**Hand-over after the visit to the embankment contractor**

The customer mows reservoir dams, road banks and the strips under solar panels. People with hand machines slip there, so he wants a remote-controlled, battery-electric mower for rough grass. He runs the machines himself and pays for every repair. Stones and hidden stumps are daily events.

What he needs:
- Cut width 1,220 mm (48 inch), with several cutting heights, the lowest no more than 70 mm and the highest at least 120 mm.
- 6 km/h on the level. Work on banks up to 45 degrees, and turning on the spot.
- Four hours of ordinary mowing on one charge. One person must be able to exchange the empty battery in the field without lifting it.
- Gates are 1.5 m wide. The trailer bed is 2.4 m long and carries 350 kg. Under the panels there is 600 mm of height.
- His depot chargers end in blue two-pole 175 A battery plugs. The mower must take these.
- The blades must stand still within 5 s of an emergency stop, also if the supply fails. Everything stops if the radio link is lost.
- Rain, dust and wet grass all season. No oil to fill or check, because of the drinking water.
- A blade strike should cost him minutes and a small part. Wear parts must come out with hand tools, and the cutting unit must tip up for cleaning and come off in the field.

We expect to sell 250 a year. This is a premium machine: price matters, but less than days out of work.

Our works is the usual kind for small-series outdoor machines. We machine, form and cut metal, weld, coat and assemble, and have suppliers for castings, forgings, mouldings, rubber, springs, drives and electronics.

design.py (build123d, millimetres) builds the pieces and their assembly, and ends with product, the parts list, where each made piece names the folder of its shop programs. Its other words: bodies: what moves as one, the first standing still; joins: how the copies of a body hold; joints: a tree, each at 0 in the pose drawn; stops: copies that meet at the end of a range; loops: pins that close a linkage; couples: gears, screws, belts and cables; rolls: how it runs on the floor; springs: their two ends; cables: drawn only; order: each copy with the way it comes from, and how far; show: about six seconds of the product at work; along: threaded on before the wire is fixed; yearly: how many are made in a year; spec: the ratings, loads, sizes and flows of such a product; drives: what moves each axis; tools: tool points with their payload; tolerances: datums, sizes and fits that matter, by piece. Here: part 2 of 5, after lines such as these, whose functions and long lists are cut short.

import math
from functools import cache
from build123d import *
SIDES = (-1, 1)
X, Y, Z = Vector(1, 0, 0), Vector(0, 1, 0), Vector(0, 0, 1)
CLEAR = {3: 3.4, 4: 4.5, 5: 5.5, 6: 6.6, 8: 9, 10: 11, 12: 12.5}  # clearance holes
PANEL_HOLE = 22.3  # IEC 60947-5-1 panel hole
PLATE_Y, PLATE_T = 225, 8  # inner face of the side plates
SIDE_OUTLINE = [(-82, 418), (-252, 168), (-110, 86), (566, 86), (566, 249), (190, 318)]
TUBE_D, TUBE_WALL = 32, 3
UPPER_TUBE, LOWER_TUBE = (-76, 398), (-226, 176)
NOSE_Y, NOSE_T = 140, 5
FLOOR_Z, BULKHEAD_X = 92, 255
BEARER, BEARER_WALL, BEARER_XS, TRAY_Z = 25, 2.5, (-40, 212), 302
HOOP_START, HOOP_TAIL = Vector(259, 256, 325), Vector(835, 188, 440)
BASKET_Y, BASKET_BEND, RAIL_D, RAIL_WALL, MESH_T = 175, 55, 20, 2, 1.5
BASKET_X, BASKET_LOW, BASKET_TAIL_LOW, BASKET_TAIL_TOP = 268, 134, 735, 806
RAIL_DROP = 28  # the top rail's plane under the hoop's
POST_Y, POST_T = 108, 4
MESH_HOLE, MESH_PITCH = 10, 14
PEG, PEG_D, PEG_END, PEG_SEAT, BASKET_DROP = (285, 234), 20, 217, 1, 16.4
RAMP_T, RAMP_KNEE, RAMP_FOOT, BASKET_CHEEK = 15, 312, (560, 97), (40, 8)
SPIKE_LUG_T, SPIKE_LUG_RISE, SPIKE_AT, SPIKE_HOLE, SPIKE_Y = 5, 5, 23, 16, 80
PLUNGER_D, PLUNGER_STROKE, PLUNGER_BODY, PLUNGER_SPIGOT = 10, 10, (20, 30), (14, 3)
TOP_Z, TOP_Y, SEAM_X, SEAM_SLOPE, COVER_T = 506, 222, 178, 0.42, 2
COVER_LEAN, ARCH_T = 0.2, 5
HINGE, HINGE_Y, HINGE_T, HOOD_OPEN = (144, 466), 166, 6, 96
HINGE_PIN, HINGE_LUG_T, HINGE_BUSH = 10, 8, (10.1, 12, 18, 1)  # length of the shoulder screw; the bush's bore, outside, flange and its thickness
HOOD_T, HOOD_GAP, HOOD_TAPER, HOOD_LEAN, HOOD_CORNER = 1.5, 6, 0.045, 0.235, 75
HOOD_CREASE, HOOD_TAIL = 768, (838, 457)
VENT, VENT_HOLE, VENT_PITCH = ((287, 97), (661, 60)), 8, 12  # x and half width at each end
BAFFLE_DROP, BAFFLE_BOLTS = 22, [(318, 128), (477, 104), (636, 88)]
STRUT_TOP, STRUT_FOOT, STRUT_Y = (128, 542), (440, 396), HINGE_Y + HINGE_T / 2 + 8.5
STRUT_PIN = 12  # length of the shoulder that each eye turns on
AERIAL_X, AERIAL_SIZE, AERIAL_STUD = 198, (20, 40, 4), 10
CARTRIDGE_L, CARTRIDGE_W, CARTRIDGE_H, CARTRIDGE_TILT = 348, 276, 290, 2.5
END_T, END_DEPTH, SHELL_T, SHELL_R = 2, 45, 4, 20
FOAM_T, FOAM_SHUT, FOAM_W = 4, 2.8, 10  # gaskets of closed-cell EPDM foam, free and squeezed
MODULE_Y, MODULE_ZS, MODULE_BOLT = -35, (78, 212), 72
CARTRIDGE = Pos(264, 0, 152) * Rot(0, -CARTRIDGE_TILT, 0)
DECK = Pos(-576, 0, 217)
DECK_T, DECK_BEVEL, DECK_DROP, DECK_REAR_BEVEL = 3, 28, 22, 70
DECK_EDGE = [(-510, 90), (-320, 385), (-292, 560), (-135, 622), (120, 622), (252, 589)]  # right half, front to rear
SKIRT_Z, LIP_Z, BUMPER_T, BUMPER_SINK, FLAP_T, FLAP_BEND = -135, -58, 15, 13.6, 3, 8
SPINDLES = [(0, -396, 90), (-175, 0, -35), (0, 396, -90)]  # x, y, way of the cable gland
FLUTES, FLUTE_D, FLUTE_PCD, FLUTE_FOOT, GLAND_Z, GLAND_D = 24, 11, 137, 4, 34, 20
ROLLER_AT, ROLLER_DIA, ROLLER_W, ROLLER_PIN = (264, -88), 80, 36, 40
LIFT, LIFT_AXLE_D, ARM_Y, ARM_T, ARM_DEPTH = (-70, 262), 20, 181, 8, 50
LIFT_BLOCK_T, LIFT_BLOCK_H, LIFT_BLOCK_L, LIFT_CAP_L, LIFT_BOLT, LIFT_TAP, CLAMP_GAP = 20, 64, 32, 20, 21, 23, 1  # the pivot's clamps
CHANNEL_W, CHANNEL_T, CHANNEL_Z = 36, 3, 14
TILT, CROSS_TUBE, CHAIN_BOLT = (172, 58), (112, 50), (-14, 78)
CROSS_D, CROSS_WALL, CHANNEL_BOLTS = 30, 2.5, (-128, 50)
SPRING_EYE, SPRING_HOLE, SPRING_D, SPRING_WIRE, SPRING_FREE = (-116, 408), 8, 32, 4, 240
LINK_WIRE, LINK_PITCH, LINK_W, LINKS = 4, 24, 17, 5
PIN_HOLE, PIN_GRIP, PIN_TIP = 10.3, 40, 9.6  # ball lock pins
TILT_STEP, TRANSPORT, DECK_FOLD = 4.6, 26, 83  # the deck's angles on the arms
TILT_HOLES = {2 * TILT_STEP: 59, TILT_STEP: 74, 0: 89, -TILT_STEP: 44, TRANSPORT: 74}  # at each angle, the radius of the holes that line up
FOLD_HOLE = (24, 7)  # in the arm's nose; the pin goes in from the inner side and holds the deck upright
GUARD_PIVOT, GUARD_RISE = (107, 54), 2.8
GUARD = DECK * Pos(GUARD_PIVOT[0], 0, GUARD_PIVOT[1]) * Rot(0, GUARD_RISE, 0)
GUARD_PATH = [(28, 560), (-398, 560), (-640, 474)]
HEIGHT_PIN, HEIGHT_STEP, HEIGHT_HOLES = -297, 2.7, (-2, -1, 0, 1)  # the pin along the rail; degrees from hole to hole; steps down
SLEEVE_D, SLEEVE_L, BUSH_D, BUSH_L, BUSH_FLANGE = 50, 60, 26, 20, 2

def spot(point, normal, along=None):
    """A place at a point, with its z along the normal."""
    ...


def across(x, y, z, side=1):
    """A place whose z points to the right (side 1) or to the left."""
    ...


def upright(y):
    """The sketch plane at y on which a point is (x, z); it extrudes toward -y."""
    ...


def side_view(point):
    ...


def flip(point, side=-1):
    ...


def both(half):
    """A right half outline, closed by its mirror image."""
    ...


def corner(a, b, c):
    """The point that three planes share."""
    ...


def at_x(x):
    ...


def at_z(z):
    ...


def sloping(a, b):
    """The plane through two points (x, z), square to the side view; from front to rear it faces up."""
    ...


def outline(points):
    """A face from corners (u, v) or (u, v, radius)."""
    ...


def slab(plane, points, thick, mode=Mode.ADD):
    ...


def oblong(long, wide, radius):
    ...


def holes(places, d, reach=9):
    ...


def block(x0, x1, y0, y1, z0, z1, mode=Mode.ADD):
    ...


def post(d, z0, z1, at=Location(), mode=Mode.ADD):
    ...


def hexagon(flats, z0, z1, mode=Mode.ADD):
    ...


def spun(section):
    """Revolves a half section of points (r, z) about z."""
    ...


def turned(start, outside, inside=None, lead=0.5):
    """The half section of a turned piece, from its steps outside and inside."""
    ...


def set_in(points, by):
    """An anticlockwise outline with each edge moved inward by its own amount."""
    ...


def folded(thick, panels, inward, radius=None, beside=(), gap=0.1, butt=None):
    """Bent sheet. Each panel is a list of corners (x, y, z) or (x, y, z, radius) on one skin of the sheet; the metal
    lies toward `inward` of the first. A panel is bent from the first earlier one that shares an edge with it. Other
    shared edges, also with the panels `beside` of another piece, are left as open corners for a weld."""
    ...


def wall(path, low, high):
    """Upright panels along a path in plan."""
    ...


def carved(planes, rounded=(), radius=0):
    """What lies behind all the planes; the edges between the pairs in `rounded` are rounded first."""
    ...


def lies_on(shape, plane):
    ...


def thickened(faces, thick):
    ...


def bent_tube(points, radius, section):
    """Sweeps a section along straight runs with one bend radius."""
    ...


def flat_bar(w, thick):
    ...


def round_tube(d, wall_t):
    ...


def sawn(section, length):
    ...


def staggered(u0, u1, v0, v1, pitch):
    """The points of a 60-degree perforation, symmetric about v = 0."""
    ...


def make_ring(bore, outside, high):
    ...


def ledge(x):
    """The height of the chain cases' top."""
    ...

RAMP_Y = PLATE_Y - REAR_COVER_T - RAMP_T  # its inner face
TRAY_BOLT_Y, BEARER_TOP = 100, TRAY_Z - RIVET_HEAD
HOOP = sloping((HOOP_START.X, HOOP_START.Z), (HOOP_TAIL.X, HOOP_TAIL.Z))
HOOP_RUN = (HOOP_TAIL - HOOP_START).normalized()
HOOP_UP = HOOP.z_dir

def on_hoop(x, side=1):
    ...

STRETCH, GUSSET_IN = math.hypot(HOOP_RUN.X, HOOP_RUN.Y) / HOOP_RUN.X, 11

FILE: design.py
@cache
def make_hoop_stay():
    under = lambda x: (x * STRETCH, on_hoop(x).Z - TUBE_D / 2 / HOOP_UP.Z - 0.15)
    foot = lambda x: (x * STRETCH, ledge(x) + 0.1)
    with BuildPart() as stay:
        slab(upright(2.5), [foot(400), foot(500), under(612), under(520)], 5)
        with BuildSketch(upright(5)):
            SlotCenterPoint((503, 313), (537, 338), 20)
        extrude(amount=10, mode=Mode.SUBTRACT)
    return stay.part


SIDE_BUFFER_X, TAB_RISE = 653, 33


@cache
def make_hoop_tab():
    with BuildPart() as tab:
        slab(upright(2), [(-24, TUBE_D / 2), (24, TUBE_D / 2), (17, TAB_RISE + 13, 13), (-17, TAB_RISE + 13, 13)], 4)
        holes([across(0, 0, TAB_RISE)], CLEAR[6])
    return tab.part


LATCH_PLATE = spot(Vector(HOOP_TAIL.X, 0, HOOP_TAIL.Z), HOOP_UP, HOOP.x_dir)  # on the axis of the hoop's rear bar
LATCH_TOP, EAR_Y, EAR_BOLT, REAR_BUFFERS = 12, POST_Y - 1.5, (-59, -18), [(-25, s * 82) for s in SIDES]


@cache
def make_latch_plate():
    front, rear, seam = -74, -19, -math.sqrt((TUBE_D / 2) ** 2 - (LATCH_TOP - 3) ** 2) - 0.05
    deck = both([(front, EAR_Y, LATCH_TOP), (rear, EAR_Y, LATCH_TOP), (seam, EAR_Y - 12, LATCH_TOP)]) + [(front, -45, LATCH_TOP), (-50, -35, LATCH_TOP),
            (-50, 35, LATCH_TOP), (front, 45, LATCH_TOP)]
    ears = [[(front, s * EAR_Y, LATCH_TOP), (rear, s * EAR_Y, LATCH_TOP), (rear - 2, s * EAR_Y, -14), (-46, s * EAR_Y, -16), (-46, s * EAR_Y, -33, 8),
             (front, s * EAR_Y, -33, 10)] for s in SIDES]
    with BuildPart() as plate:
        add(folded(3, [deck, *ears], -Z))
        holes([Pos(x, y, LATCH_TOP) for x, y in REAR_BUFFERS], CLEAR[6], 4)
        holes([across(EAR_BOLT[0], s * EAR_Y, EAR_BOLT[1]) for s in SIDES], PLUNGER_SPIGOT[0] + 0.3, 4)
    return plate.part


STRUT_BRACKET_Y = STRUT_Y - 3.5 + STRUT_PIN


@cache
def make_strut_bracket():
    x, z = STRUT_FOOT
    seat = HOOP.offset(TUBE_D / 2)
    point = lambda dx, y: corner(seat, at_x(x + dx), upright(y))
    foot = [point(-18, STRUT_BRACKET_Y), point(18, STRUT_BRACKET_Y), point(18, on_hoop(x).Y + 1), point(-18, on_hoop(x).Y + 1)]
    ear = [foot[0], foot[1], (*(foot[1] + HOOP_UP * 30), 8), (*(foot[0] + HOOP_UP * 30), 8)]
    with BuildPart() as bracket:
        add(folded(3, [foot, ear], HOOP_UP))
        holes([across(x, STRUT_BRACKET_Y, z)], 6.2, 4)
    return bracket.part


RAIL_PLANE = HOOP.offset(-RAIL_DROP)
TOP_RAIL = both([tuple(corner(RAIL_PLANE, at_x(x), upright(BASKET_Y))) for x in (BASKET_X, BASKET_TAIL_TOP)])
LOW_RAIL = both([(x, BASKET_Y, BASKET_LOW) for x in (BASKET_X, BASKET_TAIL_LOW)])
TAIL = sloping((BASKET_TAIL_TOP, TOP_RAIL[1][2]), (BASKET_TAIL_LOW, BASKET_LOW))  # faces rearward; x runs down it


def on_tail(u, w, y=0):
    return TAIL.origin + TAIL.x_dir * u + TAIL.z_dir * w + Y * y


TAIL_L = (Vector(TOP_RAIL[1]) - Vector(LOW_RAIL[1])).length


@cache
def make_top_rail():
    with BuildPart() as rail:
        add(bent_tube(TOP_RAIL, BASKET_BEND, round_tube(RAIL_D, RAIL_WALL)))
    return rail.part


@cache
def make_low_rail():
    with BuildPart() as rail:
        add(bent_tube(LOW_RAIL, BASKET_BEND, round_tube(RAIL_D, RAIL_WALL)))
    return rail.part


def basket_mesh(s):
    side, tail = across(0, s * (BASKET_Y + MESH_T / 2), 0, s), TAIL.offset(MESH_T / 2)
    side = Plane(side.position, z_dir=Y * s)
    top, low = RAIL_PLANE.offset(-RAIL_D / 2 - 0.05), Plane((0, 0, BASKET_LOW + RAIL_D / 2 + 0.05), z_dir=-Z)
    ends = [top, low, Plane((BASKET_X + BASKET_CHEEK[0] + 0.1, 0, 0), z_dir=-X), Plane((0, s * (POST_Y + POST_T), 0), z_dir=Y * -s)]
    skin = carved(ends, [(side, tail)], BASKET_BEND)
    flat = side.origin.Y - s * BASKET_BEND  # y of the corner's axis
    arc, places = math.pi / 2 * BASKET_BEND, []
    for w, u in staggered(-500, arc - 4, -60, 480, MESH_PITCH):
        turn = max(w, 0) / BASKET_BEND
        normal = Y * s * math.cos(turn) + TAIL.z_dir * math.sin(turn)
        p = on_tail(u, MESH_T / 2 - BASKET_BEND + min(w, 0), flat) + normal * BASKET_BEND
        if all(e.to_local_coords(p).Z < -11 for e in ends):
            places.append(spot(p, normal))
    with BuildPart() as mesh:
        add(thickened([f for f in skin.faces() if not any(lies_on(f, e) for e in ends)], MESH_T))
        add([Solid.make_cylinder(MESH_HOLE / 2, 6, Plane(p).offset(-4)) for p in places], mode=Mode.SUBTRACT, clean=False)
    return mesh.part


@cache
def make_left_mesh():
    return basket_mesh(-1)


@cache
def make_right_mesh():
    return basket_mesh(1)


@cache
def make_basket_post():
    bolt = (LATCH_PLATE * Pos(EAR_BOLT[0], 0, EAR_BOLT[1])).position
    edge = [on_tail(0, 0), on_tail(20, 8), on_tail(TAIL_L - 20, 8), on_tail(TAIL_L, 0), on_tail(TAIL_L, -62), on_tail(120, -62), on_tail(30, -44)]
    with BuildPart() as plate:
        slab(upright(POST_T / 2), [*[side_view(p) for p in edge], (bolt.X - 16, bolt.Z + 12, 8), (bolt.X + 14, bolt.Z + 14, 8)], POST_T)
        holes([across(*on_tail(u, 0)) for u in (0, TAIL_L)], RAIL_D + 0.2)
        holes([across(*bolt)], PLUNGER_D + 0.4)
    return plate.part


@cache
def make_basket_cheek():
    (wide, thick), under = BASKET_CHEEK, RAIL_PLANE.offset(-RAIL_D / 2 - 0.05)
    top, low = [side_view(corner(under, at_x(x), upright(0))) for x in (BASKET_X + wide, BASKET_X)], BASKET_LOW + RAIL_D / 2 + 0.05
    with BuildPart() as cheek:
        slab(upright(thick / 2), [(BASKET_X, low), (BASKET_X + wide, low), *top], thick)
        holes([across(PEG[0], 0, PEG[1])], 16.3)
    return cheek.part


PEG_SECTION = turned(-BASKET_CHEEK[1] / 2, [(16, BASKET_CHEEK[1] / 2), (28, RAMP_Y - 0.8 - BASKET_Y), (PEG_D, PEG_END - BASKET_Y)], lead=1)


@cache
def make_basket_peg():
    with BuildPart() as peg:
        spun(PEG_SECTION)
    return peg.part


@cache
def make_plunger_body():
    (d, long), (spigot, deep) = PLUNGER_BODY, PLUNGER_SPIGOT
    with BuildPart() as body:  # its shoulder, at z = 0, is welded on
        spun(turned(-deep, [(spigot, 0), (d, long)], [(PLUNGER_D + 0.1, long)]))
    return body.part


@cache
def make_plunger_pin():
    top = PLUNGER_BODY[1] + 0.1
    with BuildPart() as pin:
        spun(turned(-PLUNGER_SPIGOT[1] - PLUNGER_STROKE, [(PLUNGER_D, top), (13, top + 7)], lead=1))
        with Locations(across(0, 0, top + 16)):
            Torus(13, 1.2)
    return pin.part


@cache
def make_tail_plate():
    with BuildPart() as plate:
        block(0, 115, -POST_Y, POST_Y, 0, 3)
    return plate.part


@cache
def make_basket_handle():
    return sawn(round_tube(RAIL_D, RAIL_WALL), 2 * POST_Y)


@cache
def make_spike_lug():
    seam = math.sqrt((RAIL_D / 2) ** 2 - (SPIKE_LUG_RISE - SPIKE_LUG_T / 2) ** 2) + 0.05
    with BuildPart() as lug:  # x rearward from the low rail's axis; it sits high on the rail, to stay off the ground when the tail is down
        slab(at_z(-SPIKE_LUG_T / 2), both([(seam, 18), (SPIKE_AT + 13, 12, 8)]), SPIKE_LUG_T)
        holes([Pos(SPIKE_AT, 0, 0)], SPIKE_HOLE)
    return lug.part


GUIDE_W, GUIDE_T, GUIDE_PLAY, STRAP_X, STRAP_W = 18, 8, 1, 180, 25


@cache
def make_basket_floor():
    seat, wide = Plane(CARTRIDGE), BASKET_Y - RAIL_D / 2
    top = both([tuple(corner(seat, at_x(x), upright(wide))) for x in (BULKHEAD_X, 660)])
    flanges = [[a, b, (*b[:2], BASKET_LOW - 6), (*a[:2], BASKET_LOW - 6)] for a, b in (top[:2], top[2:])]
    flanges.append(both([top[0], (BULKHEAD_X, wide, BASKET_LOW - 6)]))
    with BuildPart() as floor:
        add(folded(3, [top, *flanges], -Z))
        with Locations(*[CARTRIDGE * Pos(STRAP_X, s * (CARTRIDGE_W / 2 - 1), 0) for s in SIDES]):
            Box(STRAP_W + 3, 6, 8, mode=Mode.SUBTRACT)  # slots for the strap
    return floor.part


@cache
def make_cartridge_guide():
    """About the cartridge's middle; its hooks keep the cartridge from sliding on a slope."""
    side, end = CARTRIDGE_W / 2 + GUIDE_PLAY, CARTRIDGE_L / 2 + GUIDE_PLAY
    half = [(end, side), (end, side - 20), (end + GUIDE_T, side - 20), (end + GUIDE_T, side + GUIDE_W, 5)]
    with BuildPart() as guide:
        slab(Plane.XY, half + [(-x, *rest) for x, *rest in half[::-1]], GUIDE_T)
    return guide.part


# ---------------------------------------------------------------- arch, top cover and hood

COVER_TOP = sloping((-60, TOP_Z - 38), (SEAM_X, TOP_Z))
COVER_FRONT = sloping((-84, 421), (-60, TOP_Z - 38))
SEAM = sloping((SEAM_X, TOP_Z), (SEAM_X + 100 * SEAM_SLOPE, TOP_Z - 100))  # faces rearward
CHEEK = Plane((0, TOP_Y, TOP_Z), x_dir=X, z_dir=(0, 1, COVER_LEAN))
PANEL = sloping((-78, 444), (95, 462))
FRONT_LEDGE, REAR_LEDGE = sloping(SIDE_OUTLINE[0], SIDE_OUTLINE[5]), sloping(SIDE_OUTLINE[5], SIDE_OUTLINE[4])


def cover_panels():
    """The faces of the top cover, and of the control panel that is sunk in it."""
    scarp, back = Plane((0, 112, 455), z_dir=(0.12, -1, 0.9)), sloping((95, 462), (110, TOP_Z))
    sill = at_z(421)
    point = lambda *planes: tuple(corner(*planes))
    rear, front, low = point(COVER_TOP, CHEEK, SEAM), point(COVER_TOP, CHEEK, COVER_FRONT), point(COVER_FRONT, CHEEK, sill)
    brow, nape = point(COVER_TOP, scarp, COVER_FRONT), point(COVER_TOP, scarp, back)
    toe, heel = point(PANEL, scarp, COVER_FRONT), point(PANEL, scarp, back)
    foot = point(COVER_FRONT, upright(toe[1]), sill)
    top = both([nape, brow, front, rear])
    cheek = [rear, front, low, point(CHEEK, FRONT_LEDGE.offset(1.2), REAR_LEDGE.offset(1.2)), point(CHEEK, SEAM, REAR_LEDGE.offset(1.2))]
    cover = [top] + [[flip(p, s) for p in face] for s in SIDES for face in (cheek, [front, brow, toe, foot, low])]
    panel = [both([toe, heel]), both([heel, nape]), both([toe, foot])] + [[flip(p, s) for p in (toe, heel, nape, brow)] for s in SIDES]
    return cover, panel


def on_cheek(x, z, side):
    return spot(flip(corner(CHEEK, at_x(x), at_z(z)), side), flip(CHEEK.z_dir, side), X)


def on_plane(plane, x, y):
    return spot(corner(plane, at_x(x), upright(y)), plane.z_dir, plane.x_dir)


COVER_SCREWS = [on_cheek(208, 368, s) for s in SIDES] + [on_plane(COVER_TOP, 152, s * 120) for s in SIDES]
COVER_FRONT_SCREWS = [on_plane(COVER_FRONT, -78, s * 130) for s in SIDES]
CHEEK_LAMPS = [on_cheek(100, 445, s) for s in SIDES]
STOP_BUTTON, START_BUTTON, KEY_SWITCH, BEACON = (on_plane(PANEL, x, y) for x, y in ((68, 0), (68, -68), (68, 68), (-15, 0)))


@cache
def make_top_cover():
    cover, panel = cover_panels()
    with BuildPart() as sheet:
        add(folded(COVER_T, cover, -Z, beside=panel))
        holes(COVER_SCREWS + COVER_FRONT_SCREWS, CLEAR[5], 4)
        holes(CHEEK_LAMPS, PANEL_HOLE, 4)
    return sheet.part


@cache
def make_control_panel():
    cover, panel = cover_panels()
    with BuildPart() as sheet:
        add(folded(COVER_T, panel, -Z, beside=cover, gap=0.3))
        holes([STOP_BUTTON, START_BUTTON, KEY_SWITCH, BEACON], PANEL_HOLE, 4)
    return sheet.part


COVER_TAB_T = 4


@cache
def make_cover_tab():
    tube = Plane(COVER_FRONT_SCREWS[0]).to_local_coords(Vector(UPPER_TUBE[0], 0, UPPER_TUBE[1]))
    foot = tube.X + math.sqrt((TUBE_D / 2) ** 2 - (tube.Z + COVER_T + COVER_TAB_T) ** 2) + 0.05
    with BuildPart() as tab:  # on the upper nose tube, behind the top cover
        slab(at_z(-COVER_T - COVER_TAB_T), both([(foot, 9), (9, 9, 6)]), COVER_TAB_T)
        holes([Location()], 5)
    return tab.part


ARCH_TOP, ARCH_UNDER = COVER_TOP.offset(-COVER_T), COVER_TOP.offset(-COVER_T - ARCH_T)


@cache
def make_arch():
    leg, rear, front, sole = CHEEK.offset(-COVER_T), SEAM.offset(2.5), SEAM.offset(-52), REAR_LEDGE.offset(1.05)
    butt = Plane(HOOP_START - HOOP_RUN * 0.4, z_dir=HOOP_RUN)
    point = lambda *planes: tuple(corner(leg, *planes))
    a, b = point(ARCH_TOP, front), point(ARCH_TOP, rear)
    side = [a, b, point(rear, at_z(356)), point(butt, at_z(343)), point(butt, sole), point(front, sole)]
    with BuildPart() as arch:
        add(folded(ARCH_T, [both([a, b])] + [[flip(p, s) for p in side] for s in SIDES], -Z))
        holes(COVER_SCREWS, 5, 9)
    return arch.part


@cache
def make_hinge_lug():
    under = lambda dx: (dx, corner(ARCH_UNDER, at_x(HINGE[0] + dx), upright(0)).Z - HINGE[1])
    with BuildPart() as lug:
        slab(upright(HINGE_LUG_T / 2), [under(-16), (-14, -14, 12), (14, -14, 12), under(26)], HINGE_LUG_T)
        holes([across(0, 0, 0)], HINGE_BUSH[1])
    return lug.part


@cache
def make_hinge_bush():
    bore, outside_d, flange, thick = HINGE_BUSH
    with BuildPart() as bush:
        spun(turned(-HINGE_LUG_T, [(outside_d + 0.04, 0), (flange, thick)], [(bore, thick)], 0.3))
    return bush.part


HOOD = Pos(HINGE[0], 0, HINGE[1]) * Rot(0, -HOOD_OPEN, 0) * Pos(-HINGE[0], 0, -HINGE[1])  # the hood's pieces are drawn shut
HOOD_UNDER = TOP_Z - HOOD_T
HOOD_REAR = sloping((HOOD_CREASE, HOOD_UNDER), HOOD_TAIL)
LATCH, TONGUE_Z = on_plane(HOOD_REAR, 798, 0), -46
GRIP, NOTCH = on_plane(HOOD_REAR, HOOD_TAIL[0], 0), both([(8, 86), (-24, 52, 10)])


@cache
def hood_skin():
    sides = [Plane((SEAM_X, s * TOP_Y, TOP_Z), z_dir=(HOOD_TAPER, s, HOOD_LEAN)) for s in SIDES]
    ends = [at_z(HOOD_UNDER), -SEAM.offset(HOOD_GAP), -HOOP.offset(TUBE_D / 2 + 2.5)]
    return carved(ends, [(side, HOOD_REAR) for side in sides], HOOD_CORNER), ends


@cache
def make_hood_skirt():
    skin, ends = hood_skin()
    with BuildPart() as skirt:
        add(thickened([f for f in skin.faces() if not any(lies_on(f, e) for e in ends)], HOOD_T))
        slab(Plane(GRIP).offset(-4), NOTCH, 8, Mode.SUBTRACT)  # finger notch
        holes([LATCH], PANEL_HOLE, 4)
    return skirt.part


@cache
def make_notch_trim():
    grown = lambda by: [(p.X, p.Y, *[r + by for r in q[2:]]) for p, q in zip(set_in([Vector(q[:2]) for q in NOTCH], [-by] * len(NOTCH)), NOTCH)]
    with BuildPart() as trim:
        slab(at_z(-HOOD_T - 1.5), grown(6), HOOD_T + 3)
        slab(at_z(-HOOD_T), grown(7), HOOD_T, Mode.SUBTRACT)
        slab(at_z(-HOOD_T), NOTCH, HOOD_T)
        slab(at_z(-5), grown(-1.5), 10, Mode.SUBTRACT)
        block(-4, 20, -120, 120, -5, 5, Mode.SUBTRACT)
    return trim.part


@cache
def make_aerial():
    long, wide, high = AERIAL_SIZE
    with BuildPart() as aerial:  # its lead comes out through the stud
        slab(Plane.XY, oblong(long, wide, 3), high)
        chamfer(aerial.edges().group_by(Axis.Z)[-1], 1)
        post(6, -AERIAL_STUD, 0)
    return aerial.part


BAFFLE_AT = [(x, s * y) for x, y in BAFFLE_BOLTS for s in SIDES]


@cache
def make_hood_top():
    skin, ends = hood_skin()
    (x0, w0), (x1, w1) = VENT
    vent = [(x, y) for x, y in staggered(x0, x1, -w0, w0, VENT_PITCH) if abs(y) < w0 + (w1 - w0) * (x - x0) / (x1 - x0)]
    rim_wire = next(f for f in skin.faces() if lies_on(f, ends[0])).outer_wire()
    pierced = [Wire.make_circle(d / 2, Plane((*p, HOOD_UNDER))) for points, d in ((vent, VENT_HOLE), ([*BAFFLE_AT, (AERIAL_X, 0)], CLEAR[6]))
               for p in points]
    with BuildPart() as top:
        extrude(Face(rim_wire, pierced), HOOD_T, dir=Z, clean=False)
    return top.part


BAFFLE_Z = HOOD_UNDER - BAFFLE_DROP


@cache
def make_hood_baffle():
    middle = both([(x, y, BAFFLE_Z) for x, y in ((262, 146), (362, 146), (388, 168), (634, 138), (656, 108))])
    lips = [both([(656, 108, BAFFLE_Z), (684, 86, BAFFLE_Z + 9)]), both([(262, 146, BAFFLE_Z), (212, 146, BAFFLE_Z + 6), (196, 116, BAFFLE_Z + 7.92)])]
    with BuildPart() as baffle:
        add(folded(HOOD_T, [middle, *lips], -Z))
        holes([Pos(*p, BAFFLE_Z) for p in BAFFLE_AT], CLEAR[6], 4)
    return baffle.part


NECK_IN, NECK_OUT = 58, 88


@cache
def make_hinge_plate():
    """A swan neck about the hinge's axis, drawn open; its shoulder meets the arch."""
    polar = lambda r, a: (r * math.cos(math.radians(a)), r * math.sin(math.radians(a)))
    hood = lambda x, drop: side_view((HOOD * Pos(x, 0, HOOD_UNDER - drop)).position - Vector(HINGE[0], 0, HINGE[1]))
    under = lambda dx: (dx, corner(ARCH_UNDER, at_x(HINGE[0] + dx), upright(0)).Z - HINGE[1])
    with BuildPart() as plate:
        with BuildSketch(upright(HINGE_T / 2)):
            with BuildLine():
                Polyline(polar(NECK_OUT, 100), hood(262, 0), hood(196, 0), polar(NECK_IN, 118))
                ThreePointArc(polar(NECK_IN, 118), polar(NECK_IN, 80), polar(NECK_IN, 38))
                Polyline(polar(NECK_IN, 38), under(41), under(24), (0, 14))
                ThreePointArc((0, 14), (-14, 0), (0, -14))
                Line((0, -14), (60, -14))
                TangentArc((60, -14), polar(NECK_OUT, 10), tangent=(1, 0))
                ThreePointArc(polar(NECK_OUT, 10), polar(NECK_OUT, 55), polar(NECK_OUT, 100))
            make_face()
        extrude(amount=HINGE_T)
        holes([across(0, 0, 0)], 8)
        holes([across(STRUT_TOP[0] - HINGE[0], 0, STRUT_TOP[1] - HINGE[1])], 6)
    return plate.part


@cache
def make_shoulder_screw(d, length, thread, threaded, head, high):
    with BuildPart() as screw:  # ISO 7379; the origin is under the head
        spun([(0, -length - threaded), (thread / 2, -length - threaded), (thread / 2, -length), (d / 2, -length), (d / 2, 0), (head / 2, 0), (head / 2, high),
              (0, high)])
        hexagon(d / 2, high / 2, high, Mode.SUBTRACT)
    return screw.part


STRUT_L, STRUT_BODY = math.dist(STRUT_TOP, STRUT_FOOT), 168

@cache
def make_strut_tube():
    with BuildPart() as tube:  # along x from its eye
        post(15, 16, STRUT_BODY, Rot(0, 90, 0))
        post(14, -3, 3)
        block(0, 17, -4, 4, -3, 3)
        holes([Location()], 8.1)
        post(6.1, 22, STRUT_BODY, Rot(0, 90, 0), Mode.SUBTRACT)
    return tube.part


@cache
def make_strut_rod():
    with BuildPart() as rod:
        post(6, STRUT_BODY - 25, STRUT_L - 12, Rot(0, 90, 0))
        post(14, -3.2, 3.2, Pos(STRUT_L, 0, 0))
        block(STRUT_L - 15, STRUT_L, -4, 4, -3.2, 3.2)
        holes([Pos(STRUT_L, 0, 0)], 8.1)
    return rod.part


@cache
def make_latch_body():
    with BuildPart() as body:
        spun([(5.05, -20), (11, -20), (11, 0), (15, 0), (14, 4), (5.05, 4)])
    return body.part


@cache
def make_latch_wing():
    with BuildPart() as wing:
        spun([(0, TONGUE_Z), (7, TONGUE_Z), (7, -20.1), (5, -20.1), (5, 4.1), (13, 4.1), (11, 10), (0, 10)])
        slab(upright(3), [(-21, 9), (21, 9), (14, 26, 8), (-14, 26, 8)], 6)
        block(-4, 4, -4, 4, TONGUE_Z - 2.8, TONGUE_Z)
        post(5, TONGUE_Z - 3, TONGUE_Z + 10, mode=Mode.SUBTRACT)
    return wing.part


@cache
def make_latch_tongue():
    with BuildPart() as tongue:  # turned open; a quarter turn takes it under the latch plate
        slab(at_z(-3), [(-9, -9, 5), (9, -9, 5), (9, 32, 6), (-9, 32, 6)], 3)
        block(-4.15, 4.15, -4.15, 4.15, -3, 0, Mode.SUBTRACT)
    return tongue.part


def panel_device(face, behind):
    """A 22 mm panel device: what stands on the panel, its threaded neck and its contact block."""
    with BuildPart() as device:
        spun([(0, -behind), (10, -behind), (10, -13), (11, -13), (11, 0), *face])
    return device.part


@cache
def make_stop_button():
    return panel_device([(15, 0), (15, 18), (0, 18)], 34)


@cache
def make_stop_head():
    with BuildPart() as head:
        spun([(0, 18), (12, 18), (12, 24), (20, 26), (20, 34, 4), (0, 38)])
    return head.part


@cache
def make_push_button():
    return panel_device([(14.5, 0), (14.5, 8), (11, 9), (11, 12, 2), (0, 13)], 28)


@cache
def make_key_switch():
    with BuildPart() as switch:
        add(panel_device([(15, 0), (15, 9), (12, 10), (12, 19, 2), (0, 19)], 28))
        block(-1, 1, -5, 5, 12, 19, Mode.SUBTRACT)
    return switch.part


@cache
def make_cheek_lamp():
    with BuildPart() as lamp:
        add(panel_device([(24, 0), (24, 4), (20, 5), (14, 9, 10), (0, 10)], 16))
        for s in SIDES:  # the bezel's two ears with their screw heads
            post(9, 0, 3, Pos(s * 26, 0, 0))
            post(5.5, 3, 4.6, Pos(s * 27, 0, 0))
    return lamp.part


@cache
def make_beacon():
    with BuildPart() as lamp:
        add(panel_device([(12, 0), (12, 1), (0, 1)], 16))
        with BuildSketch():
            SlotOverall(122, 44, rotation=90)
        extrude(amount=17)
        fillet(lamp.edges().group_by(Axis.Z)[-1], 9)
    return lamp.part


# ---------------------------------------------------------------- electrics under the top cover

TRAY_T, BOX_T, BOX_Y, BOX_FRONT, BOX_REAR, BOX_TOP = 6, 1.5, 122, -22, 198, 410
TRAY_TOP = TRAY_Z + TRAY_T
BOX_SEAT = TRAY_TOP + FOAM_SHUT
BOX_SLOPE = sloping((128, BOX_TOP), (BOX_REAR, 368))
TRACTION_SIZE, BLADE_SIZE = (104, 96, 42), (96, 66, 36)
TRACTION_AT = [Pos(138, s * 54, TRAY_TOP) for s in SIDES]
BLADE_AT = [Pos(30, y, TRAY_Z) * Rot(180, 0, 0) for y in (-82, 0, 82)]
BRAKE_AT = [at * Pos(108, 0, 0) * Rot(0, 0, 180) for at in BLADE_AT]
INCLINOMETER, INCLINOMETER_SIZE = Pos(128, -131, TRAY_Z) * Rot(180, 0, 0), (60, 30, 16)
BOARD_SIZE, BOARD_T, BOARD_HOLES, STANDOFF_H = (90, 84), 1.6, [(a * 40, b * 37) for a in SIDES for b in SIDES], 35
BOARD = Pos(32, -70, TRAY_TOP + STANDOFF_H)
CONTACTOR, FUSE, CONVERTER, RECEIVER = (Pos(x, y, TRAY_TOP) for x, y in ((42, 6), (32, 74), (14, -70), (61, -70)))
CONVERTER_SIZE, RECEIVER_SIZE, FUSE_SIZE, CONTACTOR_SIZE = (54, 52, 26), (52, 32, 16), (90, 82, 34), (66, 44, 8)
FUSE_WAYS, FUSE_PITCH, FUSE_ROW = 6, 13, 22  # fused outputs in the rear row, the minus bar in the front one, the main fuse between them
BOX_SCREWS = [Pos(x, s * (BOX_Y + 10), BOX_SEAT + BOX_T) for x in (4, 88, 172) for s in SIDES]
BLUE_PLUG = on_plane(BOX_SLOPE, 165, 55)
DECK_SOCKET, DECK_SOCKET_SIZE, DECK_PLUG_H = Pos(-96, 0, TRAY_TOP) * Rot(0, 0, 90), (96, 30, 14), 22  # under the nose cover's notch


def feet(size):
    """The two fixing holes of a boxed unit, in its end flanges."""
    return [Pos(s * (size[0] / 2 - 5), 0, 3) for s in SIDES]


UNITS = [(TRACTION_AT, TRACTION_SIZE), (BLADE_AT + BRAKE_AT, BLADE_SIZE), ([INCLINOMETER], INCLINOMETER_SIZE), ([CONTACTOR], CONTACTOR_SIZE),
         ([FUSE], FUSE_SIZE), ([CONVERTER], CONVERTER_SIZE), ([RECEIVER * Rot(0, 0, 90)], RECEIVER_SIZE), ([DECK_SOCKET], DECK_SOCKET_SIZE)]
UNIT_SCREWS = [at * foot for places, size in UNITS for at in places for foot in feet(size)]
TRAY_SCREWS = [Pos(x, s * TRAY_BOLT_Y, TRAY_TOP) for x in BEARER_XS for s in SIDES]


@cache
def make_unit(size, fins=0, terminals=0):
    """A boxed electrical unit on a base with two fixing flanges."""
    long, wide, high = size
    with BuildPart() as unit:
        slab(Plane.XY, both([(-long / 2, wide / 2, 3), (long / 2, wide / 2, 3)]), 3)
        slab(at_z(3), both([(10 - long / 2, wide / 2, 3), (long / 2 - 10, wide / 2, 3)]), high - 3 - 6 * bool(terminals))
        for k in range(fins):
            y = (k + 0.5 - fins / 2) * (wide - 8) / fins
            block(-long / 2, 4, y - 2, y + 2, high - 16, high, Mode.SUBTRACT)
        for k in range(terminals):
            post(8, high - 6, high, Pos(long / 2 - 20, (k + 0.5 - terminals / 2) * (wide - 6) / terminals, 0))
        holes(feet(size), CLEAR[4], 3)
    return unit.part


def fuse_post(row, way):
    return row * FUSE_ROW, (way + 0.5 - FUSE_WAYS / 2) * FUSE_PITCH


@cache
def make_fuse_box():
    long, wide, high = FUSE_SIZE
    with BuildPart() as box:
        slab(Plane.XY, oblong(long, wide, 3), 3)
        slab(at_z(3), oblong(long - 20, wide, 3), high - 9)
        for p in [fuse_post(s, way) for s in SIDES for way in range(FUSE_WAYS)] + [fuse_post(0, way + 0.5) for way in (0, 2, 4)]:
            post(8, high - 6, high, Pos(*p))
        holes(feet(FUSE_SIZE), CLEAR[4], 3)
    return box.part


@cache
def make_contactor():
    with BuildPart() as contactor:
        slab(Plane.XY, both([(-CONTACTOR_SIZE[0] / 2, 12, 6), (CONTACTOR_SIZE[0] / 2, 12, 6)]), 3)
        post(CONTACTOR_SIZE[1], 0, 52)
        for s in SIDES:
            post(8, 52, 62, Pos(s * 12, 0, 0))
        holes(feet(CONTACTOR_SIZE), CLEAR[4], 3)
    return contactor.part


@cache
def make_deck_plug():
    long, wide, _ = DECK_SOCKET_SIZE
    with BuildPart() as plug:
        slab(Plane.XY, both([(10 - long / 2, wide / 2, 3), (long / 2 - 10, wide / 2, 3)]), DECK_PLUG_H)
        chamfer(plug.edges().group_by(Axis.Z)[-1], 2)
    return plug.part


@cache
def make_tray():
    tongue = [(DECK_SOCKET.position.X - 20, 56, 6), (BEARER_XS[0] - 12, 56, 6)]
    with BuildPart() as tray:  # it spreads the controllers' heat
        slab(at_z(TRAY_Z), both([*tongue, (BEARER_XS[0] - 12, NOSE_Y - 2, 4), (-16, NOSE_Y - 2), (-10, NOSE_Y + 4),
                                 (BEARER_XS[1] + 12, NOSE_Y + 4, 8)]), TRAY_T)
        holes(TRAY_SCREWS, CLEAR[5])
        holes(UNIT_SCREWS, 4, 12)
        holes([BOARD * Pos(*p, -STANDOFF_H) for p in BOARD_HOLES], 3)
        holes(BOX_SCREWS, 5, 12)
        slab(Plane(DECK_SOCKET).offset(-TRAY_T), both([(-30, 10, 4), (30, 10, 4)]), TRAY_T, Mode.SUBTRACT)
    return tray.part


@cache
def make_main_board():
    with BuildPart() as board:
        slab(Plane.XY, both([(-BOARD_SIZE[0] / 2, BOARD_SIZE[1] / 2), (BOARD_SIZE[0] / 2, BOARD_SIZE[1] / 2)]), BOARD_T)
        holes([Pos(*p) for p in BOARD_HOLES], 3.2)
    return board.part


@cache
def make_standoff():
    with BuildPart() as standoff:
        hexagon(5.5, 0, STANDOFF_H)
        post(3, -TRAY_T, 0)
        post(3, STANDOFF_H - 7, STANDOFF_H, mode=Mode.SUBTRACT)
    return standoff.part


def plug_screws(at):
    return [at * Pos(0, s * 9.5, 22) for s in SIDES]


SEALS = {-1: ((82, 375), (60, 40)), 1: ((55, 367), (114, 56))}  # on each side of the cover, the middle and the size of the cut-out for its cable seal
WAYS = {-1: {"gear motor": (100, 366, 11), "control": (78, 372, 6), "panel": (63, 384, 8)},  # x, z and diameter of each cable in it
        1: {"gear motor": (100, 366, 11), "pack minus": (10, 348, 10), "pack plus": (32, 348, 10), "charge plus": (86, 374, 7), "charge minus": (86, 386, 7),
            "signal": (12, 380, 5), "aerial": (26, 386, 3), **{f"blade {pole} {k}": (44 + 13 * k, z, 7) for k in range(3) for pole, z in (("plus", 372), ("minus", 386))}}}
SEAL_AT = {s: across(x, s * (BOX_Y - BOX_T / 2), z, s) for s, ((x, z), _) in SEALS.items()}


@cache
def make_cable_seal(side):
    """A split rubber block that snaps into the wall and closes on each cable."""
    (long, wide), half = SEALS[side][1], BOX_T / 2
    with BuildPart() as seal:
        slab(at_z(half), oblong(long + 6, wide + 6, 11), 4)
        slab(at_z(-half), oblong(long, wide, 8), BOX_T)
        slab(at_z(-half - 1.5), oblong(long + 1.2, wide + 1.2, 8.6), 1.5)
        for x, z, d in WAYS[side].values():
            holes([SEAL_AT[side].inverse() * across(x, side * BOX_Y, z)], d)
    return seal.part


@cache
def make_electronics_cover():
    line = [(BOX_FRONT, BOX_SEAT + BOX_T), (BOX_FRONT, BOX_TOP), (128, BOX_TOP), (BOX_REAR, 368), (BOX_REAR, BOX_SEAT + BOX_T)]
    front, top, slope, rear = [both([(a[0], BOX_Y, a[1]), (b[0], BOX_Y, b[1])]) for a, b in zip(line, line[1:])]
    front += [(BOX_FRONT, s * (BOX_Y - 4), BOX_SEAT) for s in SIDES]  # the end walls stand on the gasket
    rear[2:2] = [(BOX_REAR, -s * (BOX_Y - 4), BOX_SEAT) for s in SIDES]
    sides = [[(x, s * BOX_Y, z) for x, z in line] for s in SIDES]
    flanges = [[(x, s * y, BOX_SEAT + BOX_T) for x, y in ((BOX_FRONT, BOX_Y), (BOX_REAR, BOX_Y), (BOX_REAR - 12, BOX_Y + 18), (BOX_FRONT + 12, BOX_Y + 18))]
               for s in SIDES]
    with BuildPart() as cover:  # its corners are TIG-welded shut before it is coated
        add(folded(BOX_T, [top, *sides, front, slope, rear, *flanges], -Z))
        holes(BOX_SCREWS, CLEAR[5], 3)
        holes([p * Pos(0, 0, -22) for p in plug_screws(BLUE_PLUG)], CLEAR[3], 3)
        for s, (_, size) in SEALS.items():
            slab(Plane(SEAL_AT[s]).offset(-3), oblong(*size, 8), 6, Mode.SUBTRACT)
    return cover.part


BOX_MIDDLE, COVER_SPACER_D = Pos((BOX_FRONT + BOX_REAR) / 2, 0, TRAY_TOP), 8
COVER_GASKET = oblong(BOX_REAR - BOX_FRONT + FOAM_W, 2 * BOX_Y + 40, 20), oblong(BOX_REAR - BOX_FRONT - FOAM_W - 2, 2 * BOX_Y - FOAM_W, 3)
COVER_GASKET_HOLES = [tuple((BOX_MIDDLE.inverse() * at).position)[:2] for at in BOX_SCREWS]  # round the spacers that set its squeeze


def gasket(edge, window, pierced=()):
    with BuildPart() as frame:
        slab(Plane.XY, edge, FOAM_T)
        slab(Plane.XY, window, FOAM_T, Mode.SUBTRACT)
        if pierced:
            holes([Pos(*p) for p in pierced], COVER_SPACER_D + 0.2)
    return frame.part


@cache
def make_cover_gasket():
    return gasket(*COVER_GASKET, COVER_GASKET_HOLES)


@cache
def make_power_plug(lip):
    """A two-pole 175 A battery connector; its leads leave toward +y. Two that are mated overlap at their lips."""
    with BuildPart() as plug:
        slab(Plane.XY, both([(-27, 40, 3), (27, 40, 3)]), 22)
        block(-28, 28, -40, -14, lip, 22, Mode.SUBTRACT)
        for s in SIDES:
            block(s * 3, s * 23, -40, -22, 4, lip - 3, Mode.SUBTRACT)
        holes([Pos(0, s * 9.5, 0) for s in SIDES], CLEAR[3], 22)
    return plug.part


# ---------------------------------------------------------------- battery cartridge

END_CORNER, PLUG_PANEL_T = 16, 4
FRAME_SCREWS = [(END_DEPTH / 2 + 2, y, CARTRIDGE_H, Z) for y in (-50, 50)] + [(END_DEPTH / 2 + 2, s * CARTRIDGE_W / 2, z, Y * s) for s in SIDES
        for z in (85, 205)]
MODULE_SCREWS = [(MODULE_Y + s * MODULE_BOLT, z) for z in MODULE_ZS for s in SIDES]
PANEL_GASKET_T, PANEL_GASKET_SHUT = 1.5, 1.2
PLUG_PANEL = spot((CARTRIDGE_L + PANEL_GASKET_SHUT, 20, 185), X, Y)  # x to the right, y up
PLUG_PANEL_EDGE = both([(-78, 85, 8), (98, 85, 8)])
PLUG_PANEL_SCREWS = [(-68, -76), (-68, 0), (-68, 76), (10, -76), (88, -76), (88, 16)]
RED_PLUG = PLUG_PANEL * Pos(42, 54, PLUG_PANEL_T) * Rot(0, 0, 90)
LEAD_GLANDS = [RED_PLUG * Pos(s * 13, 66, 0) * Rot(0, 0, -90) for s in SIDES]  # their mouths face the plug's two entries
LEAD_PLUG = RED_PLUG * Pos(0, -54, 22) * Rot(180, 0, 0)  # its mate, on the carrier's leads
INSERT_D = 6.4
PACK_BUTTON, SIGNAL_PLUG = PLUG_PANEL * Pos(-56, 46, PLUG_PANEL_T), PLUG_PANEL * Pos(-30, 6, PLUG_PANEL_T)


@cache
def make_end_band():
    half = CARTRIDGE_W / 2
    top = both([(0, half, CARTRIDGE_H), (END_DEPTH, half, CARTRIDGE_H)])
    legs = [[(0, s * half, CARTRIDGE_H), (END_DEPTH, s * half, CARTRIDGE_H), (END_DEPTH, s * half, 0), (0, s * half, 0)] for s in SIDES]
    with BuildPart() as band:
        add(folded(END_T, [top, *legs], -Z, END_CORNER))
        holes([spot(p[:3], p[3]) for p in FRAME_SCREWS], CLEAR[5], 3)
    return band.part


def end_plate(rear):
    """It stands on x = 0 inside its band, with a foot toward +x; the rear one is turned round when it is fitted."""
    half, top = CARTRIDGE_W / 2 - END_T - 0.05, CARTRIDGE_H - END_T - 0.05
    with BuildPart() as frame:
        add(folded(END_T, [both([(0, half, 0), (0, half, top, END_CORNER)]), both([(0, half, 0), (END_DEPTH, half, 0)])], X))
        holes([spot((0, -y if rear else y, z), X) for y, z in MODULE_SCREWS], CLEAR[6], 3)
        if rear:
            holes([REAR_END.inverse() * PLUG_PANEL * Pos(*p) for p in PLUG_PANEL_SCREWS], CLEAR[4], 4)
            holes([REAR_END.inverse() * at for at in (PACK_BUTTON, SIGNAL_PLUG)], 33)  # windows behind the plugs
            holes([REAR_END.inverse() * at for at in LEAD_GLANDS], GLAND_D + 2)
    return frame.part


REAR_END = Pos(CARTRIDGE_L, 0, 0) * Rot(0, 0, 180)


@cache
def make_front_end_plate():
    return end_plate(False)


@cache
def make_rear_end_plate():
    return end_plate(True)


SHELL_L, SHELL_W, SHELL_H, SEAM_W = CARTRIDGE_L - 2 * (END_T + FOAM_SHUT), CARTRIDGE_W - 2 * END_T, CARTRIDGE_H - 2 * END_T, 40


@cache
def make_seam_strip():
    with BuildPart() as lap:  # cemented over the joint of the two shells, inside
        slab(Plane.XY, oblong(SHELL_L, SEAM_W, 0), SHELL_T)
    return lap.part


END_GASKET = oblong(SHELL_W - 1, SHELL_H - 1.6, SHELL_R), oblong(SHELL_W - 2 * FOAM_W, SHELL_H - 2 * FOAM_W, SHELL_R - FOAM_W)


@cache
def make_end_gasket():
    return gasket(*END_GASKET)  # between the shells' ends and an end plate


@cache
def make_battery_shell():
    """Half of the case, about the cartridge's middle."""
    long, half, high = SHELL_L / 2, SHELL_W / 2, SHELL_H / 2
    top = both([(-long, half, high), (long, half, high)])
    sides = [[(-long, s * half, high), (long, s * half, high), (long, s * half, 0), (-long, s * half, 0)] for s in SIDES]
    with BuildPart() as shell:
        add(folded(SHELL_T, [top, *sides], -Z, SHELL_R - SHELL_T))
        holes([spot((e * (CARTRIDGE_L / 2 - x), y, z - CARTRIDGE_H / 2), way) for x, y, z, way in FRAME_SCREWS for e in SIDES if z > CARTRIDGE_H / 2],
              INSERT_D, 8)
    return shell.part


@cache
def make_shell_insert():
    with BuildPart() as insert:  # its flange lies on the shell's inside
        spun([(2.5, -1.2), (6, -1.2), (6, 0), (INSERT_D / 2, 0), (INSERT_D / 2, SHELL_T - 0.2), (2.5, SHELL_T - 0.2)])
    return insert.part


@cache
def make_cell_module():
    """Seven prismatic cells between end plates, with their busbars."""
    cell, reach = 42, CARTRIDGE_L - 2 * END_T
    with BuildPart() as module:
        block(0, 7 * cell + 12, -87, 87, -62, 56)
        for k in range(8):
            block(5 + k * cell, 7 + k * cell, -90, 90, 52, 60, Mode.SUBTRACT)
            s = (-1) ** k
            block(max(k - 0.8, 0.2) * cell + 6, min(k + 0.8, 6.8) * cell + 6, s * 48, s * 72, 56, 60)
        for s in SIDES:
            post(16, 7 * cell + 12, reach, spot((0, s * MODULE_BOLT, 0), X))
            holes([spot((x, s * MODULE_BOLT, 0), X) for x in (0, reach)], 6, 16)
        holes([across(x, 87, 0) for x in (70, 240)], 4, 10)
    return module.part


BMS_SIZE = (180, 100, 30)


@cache
def make_plug_panel():
    with BuildPart() as panel:
        slab(Plane.XY, PLUG_PANEL_EDGE, PLUG_PANEL_T)
        holes([Pos(*p) for p in PLUG_PANEL_SCREWS], CLEAR[4])
        holes([PLUG_PANEL.inverse() * p for p in (PACK_BUTTON, SIGNAL_PLUG)], PANEL_HOLE)
        holes([PLUG_PANEL.inverse() * p * Pos(0, 0, -22) for p in plug_screws(RED_PLUG)], 3)
        holes([PLUG_PANEL.inverse() * at for at in LEAD_GLANDS], GLAND_D)
        holes([Pos(*p) for p in PANEL_RELIEFS], 13)  # over the head of the one module screw behind the panel
    return panel.part


PANEL_RELIEFS = [(y - 20, z - 185) for y, z in MODULE_SCREWS if -78 < y - 20 < 98 and abs(z - 185) < 82]


@cache
def make_panel_gasket():
    with BuildPart() as gasket:
        slab(Plane.XY, PLUG_PANEL_EDGE, PANEL_GASKET_T)
        holes([Pos(*p) for p in PLUG_PANEL_SCREWS], CLEAR[4])
        holes([PLUG_PANEL.inverse() * at for at in (PACK_BUTTON, SIGNAL_PLUG)], 33)
        holes([PLUG_PANEL.inverse() * at for at in LEAD_GLANDS], GLAND_D + 1)
        holes([Pos(*p) for p in PANEL_RELIEFS], 13)
    return gasket.part


@cache
def make_lead_gland():
    mouth = spot((0, 0, 11), X)
    with BuildPart() as gland:  # M20 x 1.5, with its mouth toward +x
        spun([(0, -9), (GLAND_D / 2, -9), (GLAND_D / 2, 0), (12, 0), (12, 22, 5), (0, 22)])
        post(19, 0, 20, mouth)
        post(10.4, -9, 11, mode=Mode.SUBTRACT)
        post(10.2, -6, 20, mouth, Mode.SUBTRACT)
    return gland.part


@cache
def make_signal_plug():
    with BuildPart() as plug:
        add(panel_device([(13, 0), (13, 14), (9, 14), (9, 39, 3), (0, 39)], 18))
        post(14, 0, 34, spot((0, 0, 30), X))
    return plug.part


def webbing(wide, low):
    """A strap that runs round the battery case, and under whatever ends at `low`."""
    half, top = CARTRIDGE_W / 2 - END_T, CARTRIDGE_H - END_T
    loop = lambda t: outline([(s * (half + t), z, r + t) for s, z,
                              r in ((-1, low - t, foot), (1, low - t, foot), (1, top + t, SHELL_R), (-1, top + t, SHELL_R))]).outer_wire()
    foot = SHELL_R if low > 0 else 0.5
    with BuildPart() as strap:
        extrude(at_x(-wide / 2) * Face(loop(1.5), [loop(0)]), wide, dir=X)
    return strap.part


@cache
def make_case_band():
    return webbing(45, END_T)


@cache
def make_tie_strap():
    return webbing(STRAP_W, -3.2)


@cache
def make_buckle():
    with BuildPart() as buckle:
        slab(Plane.XY, both([(-17, 24, 4), (17, 24, 4)]), 10)
        block(-13, 13, -18, 2, 3, 10, Mode.SUBTRACT)
    return buckle.part


# ---------------------------------------------------------------- lift arms and deck linkage

def on_deck(x, z, y=0):
    return (DECK * Pos(x, y, z)).position


LIFT_AXIS = Vector(LIFT[0], 0, LIFT[1])
ARM_WAY = (on_deck(*TILT) - LIFT_AXIS).normalized()
ARM_L = (on_deck(*TILT) - LIFT_AXIS).length
ARM = spot(LIFT_AXIS, Y, ARM_WAY)  # x forward along the arm, y up
LIFT_TUBE_L, LIFT_AXLE_L = 2 * (PLATE_Y - LIFT_BLOCK_T - BUSH_FLANGE - 0.8), 2 * (PLATE_Y - 1.5)
BUSH_SECTION = turned(-BUSH_FLANGE, [(TUBE_D, 0), (BUSH_D + 0.1, BUSH_L)], [(20.2, BUSH_L)], 0.4)
BOSS_W = CHANNEL_W - 2 * CHANNEL_T - 0.6
BOSS_SECTION = turned(-BOSS_W / 2, [(22, BOSS_W / 2)], [(12.2, BOSS_W / 2)])


def on_arm(ahead, above, tilt=0):
    """Where a point of the arm, measured from the deck's pivot, lies on the deck at that tilt."""
    pivot = Pos(TILT[0], 0, TILT[1])
    return side_view((pivot * Rot(0, -tilt, 0) * (DECK * pivot).inverse() * ARM * Pos(ARM_L + ahead, above, 0)).position)


STOP_D = 12
TILT_PIN, TILT_STOP = on_arm(-TILT_HOLES[0], 0), on_arm(-60, -(ARM_DEPTH + STOP_D) / 2, min(TILT_HOLES))
TILT_SENSOR = on_arm(-106, 0, TILT_STEP / 2)  # it sees the arm at the four cutting heights only
SENSOR_D, SENSOR_NUT_FLATS, SENSOR_NUT_H = 12, 17, 4  # IEC 60947-5-2 barrel M12 x 1, with its own nuts


@cache
def make_lift_axle():
    with BuildPart() as bar:
        post(LIFT_AXLE_D, -LIFT_AXLE_L / 2, LIFT_AXLE_L / 2)
    return bar.part


@cache
def make_lift_tube():
    return sawn(round_tube(TUBE_D, TUBE_WALL), LIFT_TUBE_L)


@cache
def make_pivot_bush():
    with BuildPart() as bush:  # its flange takes the thrust, and keeps it in its bore
        spun(BUSH_SECTION)
    return bush.part


@cache
def make_lift_arm():
    half = ARM_DEPTH / 2
    with BuildPart() as arm:  # its nose meets the channel's web when the deck is folded up
        slab(at_z(-ARM_T / 2), [(-half, -half, half - 1), (ARM_L + 12, -half, 20), (ARM_L + 44, 8, 6), (ARM_L + 36, half, 10), (-half, half, half - 1)], ARM_T)
        holes([Location()], TUBE_D + 0.3)
        holes([Pos(ARM_L, 0, 0)], 22.3)
        holes([Pos(ARM_L - r, 0, 0) for r in set(TILT_HOLES.values())] + [Pos(ARM_L + FOLD_HOLE[0], FOLD_HOLE[1], 0)], PIN_HOLE)
    return arm.part


@cache
def make_arm_boss():
    with BuildPart() as boss:
        spun(BOSS_SECTION)
    return boss.part


LOOM_HOLE, GROMMET_D, CHANNEL_SPAN, WEB_END = (0, GLAND_Z), 16, (-152, 290), 182


@cache
def make_channel_web():
    half = CHANNEL_W / 2 - CHANNEL_T
    with BuildPart() as web:  # too deep a U for the brake, so the channel is welded
        block(CHANNEL_SPAN[0], WEB_END, -half, half, CHANNEL_Z, CHANNEL_Z + CHANNEL_T)
        holes([Pos(x, 0, CHANNEL_Z) for x in CHANNEL_BOLTS], CLEAR[8], 4)
    return web.part


@cache
def make_channel_cheek():
    (tip, end), low = CHANNEL_SPAN, CHANNEL_Z + CHANNEL_T / 3
    edge = [(tip, low), (WEB_END, low), (212, 7, 20), (248, 7, 20), (end, 41, 15), (end, 102, 14), (200, 96, 30), (140, 78), (20, 72), (-2, 92, 8),
            (-26, 92, 8), (-42, 72), (-108, 72, 20), (tip, 44, 8)]
    settings = [on_arm(-r, 0, tilt) for tilt, r in TILT_HOLES.items()] + [on_arm(*FOLD_HOLE, DECK_FOLD)]
    with BuildPart() as channel:
        slab(upright(CHANNEL_T / 2), edge, CHANNEL_T)
        for (x, z), d in ((TILT, 12.4), (TILT_STOP, 8.4), (TILT_SENSOR, SENSOR_D + 0.4), (CROSS_TUBE, CROSS_D + 0.3), (CHAIN_BOLT, 8.4), (LOOM_HOLE, GROMMET_D)):
            holes([across(x, 0, z)], d, CHANNEL_W)
        holes([across(x, 0, z) for x, z in settings], PIN_HOLE, CHANNEL_W)
    return channel.part


BACKING_T, SENSOR_L, SENSOR_GAP = 6, 35, 3.5


@cache
def make_backing_strip():
    with BuildPart() as plate:  # spreads the channel bolts' pull over the deck top
        slab(at_z(-BACKING_T), both([(CHANNEL_BOLTS[0] - 30, 25, 10), (CHANNEL_BOLTS[1] + 30, 25, 10)]), BACKING_T)
        holes([Pos(x, 0, 0) for x in CHANNEL_BOLTS], CLEAR[8])
    return plate.part


@cache
def make_tilt_sensor():
    with BuildPart() as sensor:  # its face is at z = 0
        spun(turned(0, [(SENSOR_D, SENSOR_L - 4), (6, SENSOR_L)], lead=0.3))
    return sensor.part


CROSS_L = 2 * ARM_Y + CHANNEL_W


@cache
def make_cross_tube():
    return sawn(round_tube(CROSS_D, CROSS_WALL), CROSS_L)


@cache
def make_round_plug(d, bore):
    with BuildPart() as plug:
        spun([(0, -8), (bore / 2 + 0.04, -8), (bore / 2 + 0.04, 0), (d / 2, 0), (d / 2, 1.5), (d / 2 - 3, 3), (0, 3)])
    return plug.part


@cache
def make_channel_gusset():
    with BuildPart() as gusset:
        slab(at_z(-2), [(0, 0), (0, 90), (14, 90), (72, 22, 6), (72, 0)], 4)
    return gusset.part


SADDLE_T, SADDLE_W, SADDLE_BEND, SADDLE_BOLTS = 3, 50, 4.5, (-38, 38)  # flat bar
SADDLE_TOP, SADDLE_HALF = CROSS_TUBE[1] + CROSS_D / 2 + SADDLE_T, (CROSS_D + SADDLE_T) / 2 + 0.3
SADDLE_PATH = [(s * x, 0, z - SADDLE_T / 2) for s in SIDES for x, z in ((52, SADDLE_T), (SADDLE_HALF, SADDLE_T), (SADDLE_HALF, SADDLE_TOP))[::-s]]


@cache
def make_tube_saddle():
    with BuildPart() as saddle:
        add(bent_tube(SADDLE_PATH, SADDLE_BEND, flat_bar(SADDLE_W, SADDLE_T)))
        holes([Pos(x, 0, 0) for x in SADDLE_BOLTS], CLEAR[8], 4)
    return saddle.part


EYE_D, EYE_BEND = 10, 16
EYE_PATH = both([(12, 20, EYE_D / 2), (-66, 20, EYE_D / 2)])


@cache
def make_lifting_eye():
    with BuildPart() as eye:
        add(bent_tube(EYE_PATH, EYE_BEND, Face(Wire.make_circle(EYE_D / 2))))
    return eye.part


SPRING_TOP, CHAIN_EYE = Vector(SPRING_EYE[0], 0, SPRING_EYE[1]), on_deck(*CHAIN_BOLT)
SPRING_WAY = (SPRING_TOP - CHAIN_EYE).normalized()
SPRING_FOOT = CHAIN_EYE + SPRING_WAY * (LINKS * LINK_PITCH - 4 - SPRING_WIRE / 2 - 0.1)  # the hook lies in the last link
SPRING_L = (SPRING_TOP - SPRING_FOOT).length - (SPRING_HOLE - SPRING_WIRE) / 2 + 0.3


@cache
def make_lift_spring():
    return make_ring(SPRING_D - 2 * SPRING_WIRE, SPRING_D, SPRING_L)


@cache
def make_link_chain():
    """Along z from the inside of its first link."""
    with BuildLine() as path:
        r, straight = (LINK_W - LINK_WIRE) / 2, LINK_PITCH + LINK_WIRE - (LINK_W - LINK_WIRE) + 0.1
        Line((r, 0), (r, straight))
        ThreePointArc((r, straight), (0, straight + r), (-r, straight))
        Line((-r, straight), (-r, 0))
        ThreePointArc((-r, 0), (0, -r), (r, 0))
    link = Solid.sweep(Face(Wire.make_circle(LINK_WIRE / 2, Plane((r, 0, 0), z_dir=Y))), path.wire())
    return Part(Compound([Pos(0, 0, k * LINK_PITCH + r - LINK_WIRE / 2) * Rot(0, 0, 90 * (k % 2)) * Rot(90, 0, 0) * link for k in range(LINKS)]).wrapped)


@cache
def make_lock_pin(d):
    with BuildPart() as pin:
        spun([(0, -PIN_GRIP - PIN_TIP), (d / 2 - 1, -PIN_GRIP - PIN_TIP), (d / 2, 2 - PIN_GRIP - PIN_TIP), (d / 2, 0), (8, 0), (8, 8), (0, 8)])
    return pin.part


@cache
def make_lock_knob():
    with BuildPart() as knob:
        spun([(0, 8), (9, 8), (10, 14), (19, 17), (19, 25, 3), (7, 25), (7, 22), (0, 22)])
    return knob.part


@cache
def make_lock_button():
    with BuildPart() as button:
        spun([(0, 22), (6.8, 22), (6.8, 28, 2), (0, 28)])
    return button.part


# ---------------------------------------------------------------- deck shell

MOTORS = [Pos(x, y, 0) * Rot(0, 0, way) for x, y, way in SPINDLES]
GUARD_Y = GUARD_PATH[0][1]
HEIGHT_AT = (DECK.inverse() * GUARD * Pos(HEIGHT_PIN, 0, 0)).position
PIVOT_BOLTS, HEIGHT_BOLTS = (-18, 18), (8, 31)
BRACKET_SCREWS = [(x + dx, s * GUARD_Y) for s in SIDES for x, steps in ((GUARD_PIVOT[0], PIVOT_BOLTS), (HEIGHT_AT.X, HEIGHT_BOLTS)) for dx in steps]
REAR_FLAP_SCREWS = [spot((DECK_EDGE[-1][0], y, -44), X) for y in range(-480, 481, 120)]


ROLLER_BOX_Y, ROLLER_BOX_TOP, GUARD_LOW = DECK_EDGE[-1][1] - DECK_T - ROLLER_PIN + 0.3, -42, -120
REAR_FLAP_T, REAR_GUARD_T = 4, 4


def deck_panels():
    """The top, its side and rear bevels and its lip; then the five bevels of the front."""
    edge = both(DECK_EDGE)[::-1]
    crease = set_in([Vector(p) for p in edge], [DECK_REAR_BEVEL if a[0] == b[0] > 0 else DECK_BEVEL for a, b in zip(edge, edge[1:] + edge[:1])])
    top, rim_line = [(p.X, p.Y, 0) for p in crease], [(*p, -DECK_DROP) for p in edge]
    bevels = [[top[k - 1], top[k], rim_line[k], rim_line[k - 1]] for k in range(len(top))]
    return [top, *bevels[3:10], *wall([flip(DECK_EDGE[-1]), DECK_EDGE[-1]], LIP_Z, -DECK_DROP), *[bevels[k] for k in (0, 1, -1, 2, -2)]]


def skirt_panels(s):
    a, b, c, d = [flip(p, s) for p in DECK_EDGE[2:]]
    top, low, tail = -DECK_DROP, SKIRT_Z, (ROLLER_AT[0] + 20, d[1])
    return [[(*b, top), (*c, top), (*c, low), (*b, low)], [(*a, top), (*b, top), (*b, low), (*a, low + 35)], [(*c, top), (*d, top), (*d, low + 15), (*c, low)],
            [(*d, top), (*tail, top - 45, 10), (*tail, low + 15, 15), (*d, low + 15)]]


FRONT_LINE = both(DECK_EDGE[2::-1])


def front_panels():
    panels = wall(FRONT_LINE, LIP_Z, -DECK_DROP)
    return [panels[k] for k in (2, 1, 3, 0, 4)]


def along_wall(a, b, share, z):
    """A place on the outside of an upright wall from a to b."""
    p, way = Vector(a) + (Vector(b) - Vector(a)) * share + Z * z, Vector(b) - Vector(a)
    out = way.cross(Z)
    return spot(p, out if out.dot(Vector(p.X, p.Y)) > 0 else -out)
